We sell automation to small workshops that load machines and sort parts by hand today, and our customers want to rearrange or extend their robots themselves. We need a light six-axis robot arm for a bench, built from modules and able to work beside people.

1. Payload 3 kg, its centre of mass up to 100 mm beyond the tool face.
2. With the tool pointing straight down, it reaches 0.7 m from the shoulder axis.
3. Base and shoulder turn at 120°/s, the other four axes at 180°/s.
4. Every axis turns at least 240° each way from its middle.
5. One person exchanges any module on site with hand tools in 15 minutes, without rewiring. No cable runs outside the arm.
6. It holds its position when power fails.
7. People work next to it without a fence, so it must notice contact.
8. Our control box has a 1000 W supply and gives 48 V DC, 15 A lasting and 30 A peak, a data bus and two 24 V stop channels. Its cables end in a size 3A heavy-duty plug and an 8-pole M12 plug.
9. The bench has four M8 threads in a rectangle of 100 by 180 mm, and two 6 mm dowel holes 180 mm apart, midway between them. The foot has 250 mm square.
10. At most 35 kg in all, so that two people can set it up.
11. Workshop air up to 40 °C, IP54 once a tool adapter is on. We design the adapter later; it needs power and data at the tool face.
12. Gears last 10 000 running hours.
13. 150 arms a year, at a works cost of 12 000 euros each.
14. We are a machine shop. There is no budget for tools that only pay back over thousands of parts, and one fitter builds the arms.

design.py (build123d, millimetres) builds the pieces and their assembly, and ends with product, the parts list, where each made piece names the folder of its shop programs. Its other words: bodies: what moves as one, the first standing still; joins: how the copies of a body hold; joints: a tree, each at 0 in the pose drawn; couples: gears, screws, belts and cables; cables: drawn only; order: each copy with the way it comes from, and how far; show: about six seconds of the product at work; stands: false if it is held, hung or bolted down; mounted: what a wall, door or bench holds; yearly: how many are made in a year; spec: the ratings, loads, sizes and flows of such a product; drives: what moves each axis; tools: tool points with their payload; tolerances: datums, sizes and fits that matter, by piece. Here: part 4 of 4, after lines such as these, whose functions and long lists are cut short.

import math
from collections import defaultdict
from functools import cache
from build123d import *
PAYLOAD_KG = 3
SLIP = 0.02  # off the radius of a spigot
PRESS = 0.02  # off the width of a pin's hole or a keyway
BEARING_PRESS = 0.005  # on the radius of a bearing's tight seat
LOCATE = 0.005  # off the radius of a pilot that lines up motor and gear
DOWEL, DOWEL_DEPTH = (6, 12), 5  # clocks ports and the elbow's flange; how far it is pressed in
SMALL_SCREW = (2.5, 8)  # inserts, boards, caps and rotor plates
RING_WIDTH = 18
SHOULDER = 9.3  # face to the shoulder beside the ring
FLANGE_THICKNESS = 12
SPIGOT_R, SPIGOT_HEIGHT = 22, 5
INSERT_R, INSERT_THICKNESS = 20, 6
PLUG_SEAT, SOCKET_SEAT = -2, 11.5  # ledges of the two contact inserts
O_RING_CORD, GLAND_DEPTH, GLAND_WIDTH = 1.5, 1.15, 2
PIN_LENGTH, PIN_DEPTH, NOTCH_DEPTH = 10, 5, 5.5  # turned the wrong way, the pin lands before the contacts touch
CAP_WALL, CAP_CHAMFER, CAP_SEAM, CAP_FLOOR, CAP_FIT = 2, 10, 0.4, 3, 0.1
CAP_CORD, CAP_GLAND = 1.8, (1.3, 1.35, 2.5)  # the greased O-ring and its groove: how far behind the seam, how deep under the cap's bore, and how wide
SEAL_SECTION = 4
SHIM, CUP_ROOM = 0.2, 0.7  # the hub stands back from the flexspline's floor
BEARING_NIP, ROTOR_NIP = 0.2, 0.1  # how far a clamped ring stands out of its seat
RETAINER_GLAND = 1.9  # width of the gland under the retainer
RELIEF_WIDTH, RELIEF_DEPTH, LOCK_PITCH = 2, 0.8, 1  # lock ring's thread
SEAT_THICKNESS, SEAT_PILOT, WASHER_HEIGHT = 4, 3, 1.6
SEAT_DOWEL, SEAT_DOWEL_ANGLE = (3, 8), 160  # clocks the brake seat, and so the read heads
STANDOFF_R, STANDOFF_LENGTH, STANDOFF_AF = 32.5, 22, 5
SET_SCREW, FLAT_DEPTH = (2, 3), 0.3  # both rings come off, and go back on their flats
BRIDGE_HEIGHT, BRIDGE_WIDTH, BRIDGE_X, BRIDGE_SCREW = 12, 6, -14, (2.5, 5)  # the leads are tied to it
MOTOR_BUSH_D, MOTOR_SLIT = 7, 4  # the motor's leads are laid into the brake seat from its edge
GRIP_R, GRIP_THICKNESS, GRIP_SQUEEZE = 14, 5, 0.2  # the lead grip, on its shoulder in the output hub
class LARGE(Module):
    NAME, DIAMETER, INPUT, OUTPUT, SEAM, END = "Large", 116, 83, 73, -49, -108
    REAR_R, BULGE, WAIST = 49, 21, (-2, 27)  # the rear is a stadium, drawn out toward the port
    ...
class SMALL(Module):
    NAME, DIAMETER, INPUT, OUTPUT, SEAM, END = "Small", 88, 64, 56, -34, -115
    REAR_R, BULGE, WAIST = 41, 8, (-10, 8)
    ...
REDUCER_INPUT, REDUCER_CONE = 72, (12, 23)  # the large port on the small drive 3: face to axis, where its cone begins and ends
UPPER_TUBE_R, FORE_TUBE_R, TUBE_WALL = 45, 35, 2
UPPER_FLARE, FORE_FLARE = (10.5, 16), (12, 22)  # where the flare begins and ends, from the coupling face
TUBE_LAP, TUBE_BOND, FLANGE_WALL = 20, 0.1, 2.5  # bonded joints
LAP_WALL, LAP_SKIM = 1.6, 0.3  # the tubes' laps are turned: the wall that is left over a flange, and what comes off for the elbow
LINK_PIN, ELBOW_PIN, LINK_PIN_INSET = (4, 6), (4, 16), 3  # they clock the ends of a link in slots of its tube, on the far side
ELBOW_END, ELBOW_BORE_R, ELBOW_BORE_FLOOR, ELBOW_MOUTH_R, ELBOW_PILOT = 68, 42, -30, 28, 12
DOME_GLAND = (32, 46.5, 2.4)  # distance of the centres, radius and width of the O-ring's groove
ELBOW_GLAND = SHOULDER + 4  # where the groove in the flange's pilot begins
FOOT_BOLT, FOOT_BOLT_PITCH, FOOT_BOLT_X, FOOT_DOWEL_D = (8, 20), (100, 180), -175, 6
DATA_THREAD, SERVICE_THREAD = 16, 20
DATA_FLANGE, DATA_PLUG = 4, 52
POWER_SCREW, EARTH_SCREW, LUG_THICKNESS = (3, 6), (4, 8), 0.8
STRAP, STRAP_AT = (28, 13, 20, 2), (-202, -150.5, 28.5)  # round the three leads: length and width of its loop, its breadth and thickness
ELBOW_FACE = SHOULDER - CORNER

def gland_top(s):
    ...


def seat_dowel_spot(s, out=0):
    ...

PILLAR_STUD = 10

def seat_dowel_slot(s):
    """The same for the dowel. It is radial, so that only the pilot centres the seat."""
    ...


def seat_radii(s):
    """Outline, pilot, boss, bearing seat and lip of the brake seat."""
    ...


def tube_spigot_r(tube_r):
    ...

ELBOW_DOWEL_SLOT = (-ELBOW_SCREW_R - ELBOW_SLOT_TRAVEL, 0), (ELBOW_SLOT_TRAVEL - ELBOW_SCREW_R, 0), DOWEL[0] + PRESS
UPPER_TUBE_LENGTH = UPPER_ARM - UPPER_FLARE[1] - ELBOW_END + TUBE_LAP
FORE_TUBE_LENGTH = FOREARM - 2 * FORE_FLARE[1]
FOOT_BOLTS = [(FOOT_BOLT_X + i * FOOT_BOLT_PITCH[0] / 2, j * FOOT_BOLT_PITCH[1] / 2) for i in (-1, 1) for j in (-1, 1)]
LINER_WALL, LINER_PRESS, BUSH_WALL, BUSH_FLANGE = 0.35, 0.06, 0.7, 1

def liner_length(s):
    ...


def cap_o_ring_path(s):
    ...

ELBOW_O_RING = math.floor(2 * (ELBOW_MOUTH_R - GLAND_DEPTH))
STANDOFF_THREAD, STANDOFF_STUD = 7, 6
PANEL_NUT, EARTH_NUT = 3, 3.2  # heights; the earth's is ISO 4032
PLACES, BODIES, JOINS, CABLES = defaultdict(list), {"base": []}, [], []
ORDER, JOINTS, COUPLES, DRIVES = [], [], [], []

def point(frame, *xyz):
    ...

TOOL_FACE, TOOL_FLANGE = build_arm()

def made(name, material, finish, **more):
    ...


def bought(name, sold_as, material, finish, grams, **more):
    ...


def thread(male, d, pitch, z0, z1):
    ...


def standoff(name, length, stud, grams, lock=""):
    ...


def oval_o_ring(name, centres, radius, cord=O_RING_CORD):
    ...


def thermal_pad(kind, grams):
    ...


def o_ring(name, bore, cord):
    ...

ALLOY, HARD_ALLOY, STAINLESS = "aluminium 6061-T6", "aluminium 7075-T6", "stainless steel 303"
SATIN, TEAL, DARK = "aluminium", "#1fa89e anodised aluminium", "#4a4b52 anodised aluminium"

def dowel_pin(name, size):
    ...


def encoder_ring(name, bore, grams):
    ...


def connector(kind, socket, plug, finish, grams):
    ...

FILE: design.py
def drive_pieces(s, gear, motor, brake, rollers, grams):
    kind, journal = s.NAME, s.ROLLER[0]
    gram = iter(grams).__next__
    return (made(f"{kind} housing", ALLOY, SATIN) | made(f"{kind} input port", ALLOY, SATIN) | made(f"{kind} rear cap", ALLOY, SATIN) | made(f"{kind} cap disc", "stainless steel 304", "#8d888c steel")
            | made(f"{kind} output flange", HARD_ALLOY, SATIN) | made(f"{kind} bearing retainer", ALLOY, DARK) | made(f"{kind} brake seat", ALLOY, SATIN) | made(f"{kind} clamp half", ALLOY, TEAL)
            | made(f"{kind} output hub", HARD_ALLOY, DARK, threads=[thread(True, journal, LOCK_PITCH, s.HUB_BACK + CUP_ROOM, s.ROLLER_BACK - 0.2)])
            | made(f"{kind} lock ring", "steel C45", "blackened steel", threads=[thread(False, journal, LOCK_PITCH, 0, s.LOCK_RING)])
            | made(f"{kind} output tube", STAINLESS, "steel") | made(f"{kind} motor shaft", STAINLESS, "steel") | made(f"{kind} rotor plate", "stainless steel 304", "steel")
            | made(f"{kind} gear case", HARD_ALLOY, SATIN) | made(f"{kind} bearing plate", "stainless steel 304", "steel") | made(f"{kind} heat sink", ALLOY, SATIN)
            | bought(f"{kind} circular spline", gear, "cast iron", "grey steel", gram()) | bought(f"{kind} flexspline", gear, "alloy steel", "bright steel", gram())
            | bought(f"{kind} wave generator", gear, "bearing steel", "bright steel", gram())
            | bought(f"{kind} stator stack", motor, "laminated silicon steel", "steel", gram()) | bought(f"{kind} stator windings", motor, "copper, potted", "copper", gram())
            | bought(f"{kind} rotor", motor, "steel ring with neodymium magnets", "nickel", gram())
            | bought(f"{kind} brake body", brake, "mild steel S235", "zinc steel", gram()) | bought(f"{kind} brake disc", brake, "steel hub, disc with linings", "blackened steel", gram())
            | bought(f"{kind} crossed roller outer ring", rollers, "bearing steel", "ground steel", gram()) | bought(f"{kind} crossed roller inner ring", rollers, "bearing steel", "ground steel", gram())
            | bought(f"{kind} friction shim", f"diamond-coated friction shim {2 * s.CUP_BORE_R:g} x {2 * s.CUP_BOSS_R:g} x {SHIM}", "spring steel", "grey steel", gram())
            | encoder_ring(f"{kind} motor encoder ring", s.BRAKE_SEAT_R, 16) | encoder_ring(f"{kind} output encoder ring", s.JOURNAL_R, 15)
            | bought(f"{kind} lip seal", f"rotary shaft seal {2 * s.HUB_R} x {2 * (s.HUB_R + SEAL_SECTION)} x {SEAL_SECTION}, nbr", "rubber NBR", "black rubber", 4)
            | oval_o_ring(f"{kind} cap O-ring", *cap_o_ring_path(s)) | o_ring(f"{kind} retainer O-ring", s.ROLLER[1], O_RING_CORD) | o_ring(f"{kind} gear case O-ring", round(2 * s.SPLINE_R), O_RING_CORD)
            | bought(f"{kind} cable liner", f"PTFE sleeve {2 * s.TUBE_BORE_R} x {LINER_WALL}, {liner_length(s)} long, flared", "PTFE", "white plastic", round(0.5 * s.TUBE_BORE_R, 1))
            | bought(f"{kind} cable bush", f"oval cable bush {s.CHANNEL_D} x {s.CHANNEL_D + 3}, for a {SEAT_THICKNESS} mm wall", "PA6", "black plastic", 0.2)
            | bought(f"{kind} wave washer", f"wave spring washer for a {s.TAIL_BEARING[1]} mm bearing bore, 50 N", "spring steel", "bright steel", 0.8, flexible=True)
            | standoff(f"{kind} cap pillar", s.PILLAR, PILLAR_STUD, round(0.17 * s.PILLAR), ", its stud coated with high-strength thread lock")
            | bought(f"{kind} coupling pin", f"hardened parallel pin ISO 8734 {s.PIN_D} x {PIN_LENGTH}", "bearing steel", "ground steel", round(0.0061 * s.PIN_D ** 2 * PIN_LENGTH, 1))
            | dowel_pin(f"{kind} hub dowel", s.HUB_DOWEL))


def bearing_pieces(name, sold_as, grams):
    return bought(f"{name} inner ring", sold_as, "bearing steel", "ground steel", 0.35 * grams) | bought(f"{name} outer ring", sold_as, "bearing steel", "ground steel", 0.65 * grams)


PIECES = (
    drive_pieces(LARGE, "strain wave reducer, high-torque cup component set 25, 120 to 1, 87 N m for 10000 h, average to 140, peak 217, hollow wave generator, output drilled for M5",
                 "frameless torque motor 70 x 20, bore 40, 1.38 N m, 48 V, with winding thermistor",
                 "spring-applied slim brake 1.5 N m, 48 V 8 W, bore 24, 58 x 16", "crossed roller bearing 60 x 90 x 13, split outer ring, 24.3 kN", (210, 84, 126, 179, 116, 118, 190, 35, 173, 127, 1.2))
    | drive_pieces(SMALL, "strain wave reducer, high-torque cup component set 17, 120 to 1, 31 N m for 10000 h, average to 51, peak 70, hollow wave generator, output drilled for M4",
                   "frameless torque motor 60 x 12, bore 33, 0.6 N m, 48 V, with winding thermistor",
                   "spring-applied slim brake 0.6 N m, 48 V 6 W, bore 19, 50 x 14", "crossed roller bearing 40 x 65 x 10, split outer ring, 10.6 kN", (75, 30, 45, 82, 74, 58, 120, 24, 93, 67, 0.6))
    # The motor's bearings have C3 clearance, which the tight seats on the warm stainless shaft take up
    | bearing_pieces("Bearing 6807", "sealed ball bearing 6807 2RS C3, 35 x 47 x 7", 29) | bearing_pieces("Bearing 6805", "sealed ball bearing 6805 2RS C3, 25 x 37 x 7", 22)
    | bearing_pieces("Bearing 6804", "sealed ball bearing 6804 2RS C3, 20 x 32 x 7", 18)
    | bearing_pieces("Bearing 6702", "sealed ball bearing 6702 2RS, 15 x 21 x 4", 3.4) | bearing_pieces("Bearing 6700", "sealed ball bearing 6700 2RS, 10 x 15 x 4", 1.9)
    | made("Reducing input port", ALLOY, SATIN) | made("Elbow body", ALLOY, SATIN) | made("Elbow dome", ALLOY, SATIN) | made("Elbow input flange", ALLOY, SATIN)
    | made("Upper arm tube", ALLOY, SATIN) | made("Upper arm output flange", ALLOY, SATIN)
    | made("Forearm input flange", ALLOY, SATIN) | made("Forearm tube", ALLOY, SATIN) | made("Forearm output flange", ALLOY, SATIN)
    | made("Base foot", ALLOY, DARK) | made("Base upright", ALLOY, DARK) | made("Base side", ALLOY, DARK) | made("Base cover", "aluminium 5052-H32", "#77787f anodised aluminium") | made("Cover cleat", ALLOY, SATIN)
    | made("Drive board", "FR4", "green") | made("Identity board", "FR4", "green")
    | standoff("Board standoff", STANDOFF_LENGTH, STANDOFF_STUD, 3.7) | standoff("Bridge standoff", BRIDGE_HEIGHT, STANDOFF_STUD, 2)
    | made("Lead bridge", "stainless steel 304", "steel") | bought("Lead tie", "nylon cable tie 2.5 x 100, closed round the bridge and its leads", "pa66", "black plastic", 0.3)
    | bought("Motor lead bush", f"split cable bush {MOTOR_BUSH_D}, for a {SEAT_THICKNESS} mm wall", "PA6", "black plastic", 0.1)
    | bought("Lead grip", f"slit strain relief grommet {2 * GRIP_R} x {GRIP_THICKNESS} with three holes, nbr", "rubber NBR", "black rubber", 3.7)
    | thermal_pad("Bridge", 2.3) | thermal_pad("Converter", 1.1)
    | bought("Cable strap", f"hook-and-loop cable strap, {STRAP[2]} wide, tied round the leads", "fabric", "black fabric", 3)
    | connector("Power", "XT30 upright board connector, 2 poles, 15 A, 30 A peak", "XT30 right-angle plug on its leads, 15 A, 30 A peak", "yellow plastic", 0.9)
    | connector("Motor", "MR30 upright board connector, 3 poles, 15 A, 30 A peak", "MR30 right-angle plug on its leads, 15 A, 30 A peak", "yellow plastic", 1.2)
    | connector("Bus in", "JST SH top-entry header, 10 poles, 50 V 1 A", "JST SH housing with contacts, 10 poles, 50 V 1 A", "white plastic", 0.15)
    | connector("Bus out", "JST SH top-entry header, 8 poles, 50 V 1 A", "JST SH housing with contacts, 8 poles, 50 V 1 A", "white plastic", 0.12)
    | connector("Brake", "JST PH top-entry header, 2 poles, 100 V 2 A", "JST PH housing with contacts, 2 poles, 100 V 2 A", "white plastic", 0.13)
    | connector("Thermistor", "JST SH top-entry header, 2 poles, 50 V 1 A", "JST SH housing with contacts, 2 poles, 50 V 1 A", "white plastic", 0.05)
    | bought("Brake key", "parallel key DIN6885 A 3 x 3 x 10, steel C45", "steel C45", "bright steel", 0.66)
    | o_ring("Spigot O-ring", 2 * SPIGOT_R, O_RING_CORD) | o_ring("Elbow O-ring", ELBOW_O_RING, O_RING_CORD) | oval_o_ring("Dome O-ring", *DOME_GLAND[:2])
    | bought("Plug insert", "hybrid connector plug insert 40, 2 x 30 A 60 V and 10 signal contacts, all floating, keyed by a peg", "PBT-GF30 V0", "#b4b5a0 plastic", 16)
    | bought("Socket insert", "hybrid connector socket insert 40, 2 x 30 A 60 V and 10 signal contacts, all floating, keyed by a peg", "PBT-GF30 V0", "#b4b5a0 plastic", 15)
    | bought("Power inlet", "heavy-duty connector size 3A, 40 A: bulkhead housing with locking lever and pin insert", "zinc die casting", "dark grey paint", 55)
    | bought("Power plug", "heavy-duty connector size 3A, 40 A: hood with gland and socket insert", "zinc die casting", "black paint", 75)
    | bought("Data socket", "M12 panel socket for the bus, 8 contacts, 30 V 2 A", "brass, nickel plated", "nickel", 21, threads=[thread(True, DATA_THREAD, 1.5, -15, 0), thread(False, 12, 1, -5, DATA_FLANGE)])
    | bought("Data plug", "M12 moulded bus cable plug, 8 contacts, 30 V 2 A", "pa66", "black plastic", 23, threads=[thread(True, 12, 1, -8.5, 0)])
    | bought("Data socket nut", "panel nut M16 x 1.5", "brass, nickel plated", "nickel", 2.8, threads=[thread(False, DATA_THREAD, 1.5, 0, PANEL_NUT)])
    | bought("Service socket", "sealed panel connector M20, 4 pins, with protective cap", "pa66", "black plastic", 14, threads=[thread(True, SERVICE_THREAD, 1.5, -14, 0)])
    | bought("Service socket nut", "panel nut M20 x 1.5", "brass, nickel plated", "nickel", 3.6, threads=[thread(False, SERVICE_THREAD, 1.5, 0, PANEL_NUT)])
    | bought("Earth lug", "ring terminal M4, 4 to 6 mm2", "copper, tinned", "tin", 2)
    | {"Foot bolt": {"bought": "ISO4762 M{}x{}".format(*FOOT_BOLT)}, "Sealing screw with thread lock": {"bought": "ISO4762 M{}x{}".format(*SMALL_SCREW)},
       "Set screw with thread lock": {"bought": "ISO4026 M{}x{}".format(*SET_SCREW)}, "Earth nut": {"bought": f"ISO4032 M{EARTH_SCREW[0]}"}}
    | dowel_pin("Dowel", DOWEL) | dowel_pin("Seat dowel", SEAT_DOWEL) | dowel_pin("Link pin", LINK_PIN) | dowel_pin("Elbow pin", ELBOW_PIN)
    | {name: {"bought": "ISO4762 " + name.split()[1]} for name in PLACES if name.startswith("Screw")})


FLANKS = "the tapered flanks lie within 0.03 along the axis, at half the rim's height, by a ring gauge"


def drawing(datums, *features, **more):
    """Datums are given by radius and height, on the piece's +y side; features come with their full points."""
    return {"general": "ISO 2768-mK", "datums": [[0, r, z] for r, z in datums], "features": list(features), **more}


def round_seat(r, z, size, position=0.03):
    return {"at": [0, r, z], "size": size, "position": position, "ra": 0.8}


def flat_seat(r, z, place):
    return {"at": [0, r, z], "place": place}


def oval_seat(centres, r, z, size, x=0):
    """Both round ends and both flats of a stadium, the first end's centre at x."""
    return [*[{"at": [end, 0, z], "size": size, "position": 0.04, "ra": 1.6} for end in (x + r, x - centres - r)], *[{"at": [x - centres / 2, side * r, z], "place": 0.02} for side in (1, -1)]]


def slot_flanks(a, b, width, z):
    across = (Vector(b) - Vector(a)).normalized().rotate(Axis.Z, 90) * width / 2
    return [{"at": [round(v, 3) for v in (Vector(*a, z) + Vector(*b, z)) / 2 + across * side], "place": 0.02} for side in (1, -1)]


def output_drawing(c, *more):
    spigot = SPIGOT_R - SLIP, SPIGOT_HEIGHT / 2
    notch = [{"at": [c.PIN_R + 1, side * (c.PIN_D / 2 + SLIP), -2], "place": 0.02} for side in (1, -1)]
    return drawing([(c.RIM_R - 2, 0), spigot], round_seat(*spigot, "h7"), round_seat(INSERT_R, 0, "H8"), *notch, *more, note=FLANKS)


def input_drawing(c, *more):
    socket = SPIGOT_R, SPIGOT_HEIGHT
    return drawing([(c.RIM_R - 2, 0), socket], round_seat(*socket, "H7"), round_seat(INSERT_R, SOCKET_SEAT - 2, "H8") | {"at": [INSERT_R, 0, SOCKET_SEAT - 2]},
                   round_seat(SPIGOT_R + GLAND_DEPTH, GLAND_WIDTH / 2, "H8"), {"at": [c.PIN_R, 0, 2], "size": "H6", "position": 0.04}, *more, note=FLANKS)


def port_drawing(s, c, reach):
    return input_drawing(c, round_seat(s.PORT_SPIGOT_R - SLIP, reach + s.PORT_SEAT - 1.5, "h7"))


def close_sizes(s):
    """The seats that line up motor, gear and output, the depths that set the bearings' nip, the glands, the cap's fit and the coupling. Seats that must run true to each other are cut in one chucking."""
    kind, (_, pilot, _, bearing, _) = s.NAME, seat_radii(s)
    spline, roller, nose, tail = (s.SPLINE_R, s.SPLINE_BACK + 2), (s.ROLLER[1] / 2, s.ROLLER_BACK + 3), s.NOSE_BEARING_BACK + 3, s.TAIL_BEARING_BACK + 3
    seat_pilot, nose_seat, journal = (pilot, s.REAR + SEAT_PILOT / 2), (s.NOSE_BEARING[0] / 2 + BEARING_PRESS, nose), (s.ROLLER[0] / 2, s.ROLLER_FRONT - 3)
    cup_pilot, rim = (s.CUP_BORE_R - LOCATE, s.CUP_FACE - 1), s.RETAINER_R - 2
    cap_bore, gland = s.REAR_R - CAP_WALL, gland_top(s) - CAP_GLAND[2] / 2
    return {f"{kind} housing": drawing([(rim, s.CASE_SEAT), spline], round_seat(*spline, "H6", 0.02), round_seat(s.NOSE_BEARING[1] / 2, nose, "H6", 0.02), round_seat(s.STATOR_BORE_R, s.REAR + 2, "H6"),
                                     flat_seat(s.PLATE_SCREW_R, s.WEB_FRONT, 0.03), flat_seat(s.LIP_R + 0.7, s.NOSE_BEARING_BACK, 0.03),
                                     {"at": [s.PORT_SEAT - 1, 0, -s.PORT_SPIGOT_R], "size": "H7", "position": 0.05}, {"at": [*seat_dowel_spot(s, (SEAT_DOWEL[0] - PRESS) / 2), s.REAR + 2], "size": "H6", "position": 0.05},
                                     round_seat(s.SPLINE_R - SLIP + GLAND_DEPTH, s.CASE_FLOOR - GLAND_WIDTH / 2, "H8"),
                                     *oval_seat(s.BULGE, cap_bore - CAP_FIT, s.SEAM - CAP_GLAND[0] / 2, "h8"), *oval_seat(s.BULGE, cap_bore - CAP_GLAND[1], gland, "h8")),
            f"{kind} rear cap": drawing([(cap_bore - 1, s.LEDGE)], *oval_seat(s.BULGE, cap_bore, gland, "H8"), flat_seat(s.REAR_R - 0.5, s.SEAM - CAP_SEAM, 0.05)),
            f"{kind} gear case": drawing([(rim, s.ROLLER_FRONT - BEARING_NIP), roller], round_seat(*roller, "H6", 0.025), round_seat(s.SPLINE_PILOT_R, s.SPLINE_FRONT + 1, "H6", 0.025),
                                       flat_seat(roller[0] - 2, s.ROLLER_BACK, 0.03), flat_seat(s.SPLINE_SCREW_R, s.SPLINE_FRONT, 0.03), flat_seat(rim, s.CASE_SEAT, 0.03), round_seat(s.SPLINE_R - SLIP, s.CASE_FLOOR - 3, "h7"),
                                       flat_seat(roller[0] + RETAINER_GLAND / 2, s.ROLLER_FRONT - GLAND_DEPTH, 0.03), round_seat(roller[0] + RETAINER_GLAND, s.ROLLER_FRONT - GLAND_DEPTH / 2, "H9", 0.05)),
            f"{kind} output hub": drawing([(s.HUB_SHOULDER_R - 1, s.ROLLER_FRONT), journal], round_seat(*journal, "h6", 0.02), round_seat(s.CUP_BORE_R, s.HUB_BACK + 2, "H6", 0.025),
                                        flat_seat(s.CUP_BOSS_R - 0.7, s.HUB_BACK, 0.02), round_seat(SPIGOT_R - SLIP, s.FLANGE_BACK + 3, "h7"), round_seat(GRIP_R, s.GRIP_SEAT + 2, "H10", 0.1)),
            f"{kind} output tube": drawing([(s.CUP_BOSS_R - 1, s.CUP_FLOOR), cup_pilot], round_seat(*cup_pilot, "h5", 0.01), round_seat(s.JOURNAL_R - LOCATE, s.TUBE_BEARING_BACK + 2, "h5", 0.01)),
            f"{kind} brake seat": drawing([(pilot + 3, s.REAR), seat_pilot], round_seat(*seat_pilot, "h6", 0.025), round_seat(bearing, tail, "H6", 0.025),
                                        *slot_flanks(*seat_dowel_slot(s), s.SEAT_BACK + 2)),
            f"{kind} motor shaft": drawing([(s.NOSE_R + 1, s.SHAFT_FACE), nose_seat], round_seat(*nose_seat, "js5", 0.01), round_seat(s.TAIL_BEARING[0] / 2 + BEARING_PRESS, tail, "js5", 0.01),
                                         round_seat(s.NOSE_R - LOCATE, s.SHAFT_FACE + 1, "h5", 0.01), round_seat(s.TUBE_BEARING[1] / 2 - BEARING_PRESS, s.TUBE_BEARING_BACK + 2, "JS6", 0.02)),
            f"{kind} output flange": output_drawing(s, round_seat(SPIGOT_R, 3 - FLANGE_THICKNESS, "H7"), round_seat(SPIGOT_R + GLAND_DEPTH, GLAND_WIDTH / 2 - FLANGE_THICKNESS, "H8")),
            f"{kind} input port": port_drawing(s, s, s.INPUT),
            f"{kind} clamp half": drawing([(s.RIM_R + 4, RING_WIDTH / 2)], note=FLANKS)}


LINK_SIZES = {"Reducing input port": port_drawing(SMALL, LARGE, REDUCER_INPUT),
              "Elbow input flange": input_drawing(LARGE, round_seat(ELBOW_MOUTH_R - SLIP, SHOULDER + 2, "h8"), round_seat(ELBOW_MOUTH_R - GLAND_DEPTH, ELBOW_GLAND + GLAND_WIDTH / 2, "h9"),
                                                  *slot_flanks(*ELBOW_DOWEL_SLOT, SHOULDER - 2)),
              "Elbow body": {"general": "ISO 2768-mK", "datums": [[ELBOW_FACE, LARGE.R - 5, 0]], "features": [{"at": [ELBOW_FACE + 5, ELBOW_MOUTH_R, 0], "size": "H8", "position": 0.1, "ra": 1.6}]},
              "Elbow dome": drawing([(LARGE.R - 2, 0)], flat_seat(DOME_GLAND[1], GLAND_DEPTH, 0.05)),
              "Forearm input flange": input_drawing(SMALL, round_seat(tube_spigot_r(FORE_TUBE_R), FORE_FLARE[1] + TUBE_LAP / 2, "h8")),
              "Forearm output flange": output_drawing(SMALL, round_seat(tube_spigot_r(FORE_TUBE_R), -FORE_FLARE[1] - TUBE_LAP / 2, "h8")),
              "Upper arm output flange": output_drawing(LARGE, round_seat(tube_spigot_r(UPPER_TUBE_R), -UPPER_FLARE[1] - TUBE_LAP / 2, "h8")),
              "Forearm tube": drawing([(FORE_TUBE_R - 0.5, 0)], *[round_seat(FORE_TUBE_R - LAP_WALL, z, "H9", 0.1) for z in (TUBE_LAP / 2, FORE_TUBE_LENGTH - TUBE_LAP / 2)]),
              "Upper arm tube": drawing([(UPPER_TUBE_R - 1, 0)], round_seat(UPPER_TUBE_R - LAP_SKIM, TUBE_LAP / 2, "h9", 0.1), round_seat(UPPER_TUBE_R - LAP_WALL, UPPER_TUBE_LENGTH - TUBE_LAP / 2, "H9", 0.1))}


def move(seconds, *angles):
    return {"move": {f"axis {k + 1}": angle for k, angle in enumerate(angles)}, "seconds": seconds}


product = {
    "name": "Modular six-axis robot arm",
    "yearly": 150,
    "pieces": PIECES,
    "bodies": BODIES,
    "joins": JOINS,
    "joints": JOINTS,
    "couples": COUPLES,
    "drives": DRIVES,
    "tools": [{"on": TOOL_FLANGE[0], "at": point(TOOL_FACE, 0, 0, 0), "payload_kg": PAYLOAD_KG}],
    # Supply: 48 V DC, 15 A lasting and 30 A peak, from the control box through the power inlet; the earth comes on its own lead to the lug on the cover.
    # The control box has a 16 A breaker in that rail, a braking chopper that holds it under 54 V, and a battery that keeps it up for releasing the brakes.
    # The red and black leads (48 V and return, 1.5 mm2, PTFE) and the green one (bus pair, two stop channels, brake release, ground, memory lines) run from insert to
    # board to insert through every module, loose in the output tube and held at both its ends.
    # Each drive board fuses its bridge at 12 A and all else at 1 A, and makes 12 V (0.2 A, gate drivers), 5 V (0.3 A, read heads and bus) and 3.3 V (0.07 A, controller).
    # Motor: its board's three-phase bridge, by the black lead; 9 A lasting and 17 A peak in the large drives, 5.5 and 8 A in the small. Its thermistor, by the white lead, limits the current.
    # Brake: by the thin red lead, between a chopper on the 48 V side and two switches in series on the other; 0.17 A to open, and half of that, chopped, to stay open.
    # Between pulses it freewheels through a diode and those two switches; only when one of them opens does it empty into the clamp.
    # Each board loses 3.5 W at most, through two thermal pads and heat sinks into the housing.
    # Encoders: a nonius read head on each face of the board, under its ring. The board's own memory keeps the zero and the count of turns; unpowered, the brake holds the axis.
    # Stop button: at the control box, two channels of 24 V. When either falls, the drives brake to rest and set their brakes; half a second later it cuts the gate drivers' supply and the brakes' current,
    # whatever the controller's pins do.
    # Brake release: a hold-to-run key at the control box, 24 V; it lets a board open its brake while its bridge stays dead. Identity boards: 3.3 V, by the thin grey leads.
    # The leads are threaded as the modules are built, and their crimped contacts then pushed into the inserts; the order doesn't list them
    "cables": CABLES,
    "order": ORDER,
    "tolerances": close_sizes(LARGE) | close_sizes(SMALL) | LINK_SIZES,
    "show": [move(1.4, 60, -100, -40, -19, -34, -140), move(0.5, 60, -123, -38, -19, -59, -140), move(0.5, 60, -100, -40, -19, -34, -140),
             move(2.5, 150, -100, -40, 26, -34, 140), move(0.5, 150, -123, -38, -19, -59, 140), move(2.0, 0, 0, 0, 0, 0, 0)],
    "stands": False,
    "mounted": ["Base foot-1", *[f"Foot bolt-{k + 1}" for k in range(len(FOOT_BOLTS))]],
    # The mass, with the base, is an estimate, and the watts are the supply's rating. The last coupling is bare: the tool's adapter closes it,
    # and only then does the arm keep out water. The base's connectors come with their gaskets, which aren't drawn
    "spec": {"grams": 28000, "volts": 48, "watts": 1000, "ip": 54},
}
